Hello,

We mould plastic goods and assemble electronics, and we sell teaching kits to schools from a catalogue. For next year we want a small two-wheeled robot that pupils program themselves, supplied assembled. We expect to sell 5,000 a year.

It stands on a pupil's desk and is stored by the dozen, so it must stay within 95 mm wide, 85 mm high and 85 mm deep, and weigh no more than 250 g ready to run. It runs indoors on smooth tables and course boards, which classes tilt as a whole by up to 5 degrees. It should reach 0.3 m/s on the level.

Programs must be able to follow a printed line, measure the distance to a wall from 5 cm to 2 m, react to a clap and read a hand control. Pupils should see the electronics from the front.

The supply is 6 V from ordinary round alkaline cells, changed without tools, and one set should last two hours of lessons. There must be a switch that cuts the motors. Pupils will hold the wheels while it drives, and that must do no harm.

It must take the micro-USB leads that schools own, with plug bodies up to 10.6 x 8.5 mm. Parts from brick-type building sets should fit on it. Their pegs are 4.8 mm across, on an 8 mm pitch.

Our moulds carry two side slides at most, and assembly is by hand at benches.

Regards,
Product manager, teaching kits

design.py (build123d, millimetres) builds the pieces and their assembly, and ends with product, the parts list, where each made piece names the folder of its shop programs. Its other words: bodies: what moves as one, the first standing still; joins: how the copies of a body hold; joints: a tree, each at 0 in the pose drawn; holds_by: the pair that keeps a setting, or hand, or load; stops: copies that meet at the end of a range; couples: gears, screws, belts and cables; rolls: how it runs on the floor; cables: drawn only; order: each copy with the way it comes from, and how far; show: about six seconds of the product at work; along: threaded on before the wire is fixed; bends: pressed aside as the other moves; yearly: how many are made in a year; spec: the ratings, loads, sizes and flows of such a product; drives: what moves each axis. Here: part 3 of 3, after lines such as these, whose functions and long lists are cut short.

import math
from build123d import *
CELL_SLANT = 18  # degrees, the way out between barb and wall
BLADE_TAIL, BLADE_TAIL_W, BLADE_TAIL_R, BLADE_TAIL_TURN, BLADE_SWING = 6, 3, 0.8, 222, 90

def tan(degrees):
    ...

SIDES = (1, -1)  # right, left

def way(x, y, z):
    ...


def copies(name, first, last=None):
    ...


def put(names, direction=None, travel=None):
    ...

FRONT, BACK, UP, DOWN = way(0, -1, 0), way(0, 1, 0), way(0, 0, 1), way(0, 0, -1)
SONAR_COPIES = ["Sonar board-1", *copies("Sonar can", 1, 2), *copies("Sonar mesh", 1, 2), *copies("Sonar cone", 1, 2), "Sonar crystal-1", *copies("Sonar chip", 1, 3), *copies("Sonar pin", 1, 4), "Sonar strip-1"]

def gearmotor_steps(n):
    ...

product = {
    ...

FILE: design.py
    # The leads are soldered to the motors, the tag and the switch contact before these go in, so that no iron comes near the box; they are threaded through box and board before their housings are clipped on.
    "order": [
        *gearmotor_steps(1), *gearmotor_steps(2),
        {"group": "drive", "steps": [
            put("Motor mount-1"), put("@right gearmotor", (1, 0, 0), 10), put(copies("Cross screw", 1, 2), (1, 0, 0), 30),
            put("@left gearmotor", (-1, 0, 0), 10), put(copies("Cross screw", 3, 4), (-1, 0, 0), 30)]},
        {"group": "board", "steps": [
            put("Main board-1"), put(["Crystal base-1", "Crystal can-1"], FRONT, 6), put("Microphone-1", FRONT, 6),  # these are reflowed with the board's other parts
            put(["Battery socket-1", *copies("Motor socket", 1, 2), "Display socket-1"], FRONT, 10),
            put(["Sonar socket-1", *copies("Socket leg", 1, 4)], FRONT, 10),
            put(["Header body-1", *copies("Header pin", 1, 6)], FRONT, 14),
            put(["Slider body-1", *copies("Slider terminal", 1, 2), "Slider knob-1", "Slider wiper-1"], FRONT, 14)]},
        put("Battery box-1"), put([*copies("Cell link", 1, 2), "Strap fuse-1", "Solder tag-1"], BACK, 26),
        {"put": ["Switch blade-1"], "path": [tuple(Vector(d) * length) for d, length in ((way(1, 0.25, 0), 2.8), (BACK, 16))]}, put("Switch contact-1", DOWN, 3),
        put(["Cell spring-1", "Wave washer-2", "Cell spring-3", "Wave washer-4"], DOWN, 6), put(["Wave washer-1", "Cell spring-2", "Wave washer-3", "Cell spring-4"], UP, 6),
        put([*copies("Rivet", 1, 4), "Rivet-9"], DOWN, 6), put(copies("Rivet", 5, 8), UP, 6),
        put(copies("Tie screw", 1, 2), BACK, 48), put(copies("Tie washer", 3, 4), FRONT, 36), put("@drive", FRONT, 36), put(copies("Mount screw", 1, 2), BACK, 24),
        put(copies("Tie spacer", 1, 2), FRONT, 36), put(copies("Tie washer", 1, 2), FRONT, 12), put(copies("Post bush", 1, 2), FRONT, 12),
        put("@board", FRONT, 12), put(copies("Post", 1, 2), FRONT, 10),
        *[step for n, s in enumerate(SIDES, 1) for step in (put(f"Wheel-{n}", (s, 0, 0), 12), put(f"Tyre-{n}", (s, 0, 0), 8), put(f"Hub screw-{n}", (s, 0, 0), 14))],
        *[put(name, FRONT, 16) for name in copies("Motor plug", 1, 4)], put("Battery plug-1", UP, 24), put(SONAR_COPIES, UP, 24),
        *[put(f"Cell-{k}", way(side * tan(CELL_SLANT), 1, 0), 22) for k, side in enumerate((-1, 1, -1, 1), 1)],  # each rolls in over the wall or rib that faces its clips
    ],
    "show": [
        {"move": {"slider": -14}, "seconds": 0.6},
        {"move": {"roll": 220}, "seconds": 1.4},
        {"move": {"roll": 140}, "seconds": 0.7},
        {"move": {"slider": 8}, "seconds": 0.6},
        {"move": {"roll": 0}, "seconds": 1.1},
        {"move": {"switch": BLADE_SWING}, "seconds": 0.8},
        {"move": {"switch": 0, "slider": 0}, "seconds": 0.8},
    ],
    # The mass is an estimate: 123 g and four cells of 23 g.
    "spec": {"grams": 215, "size": [84, None, 77], "volts": 6},
}
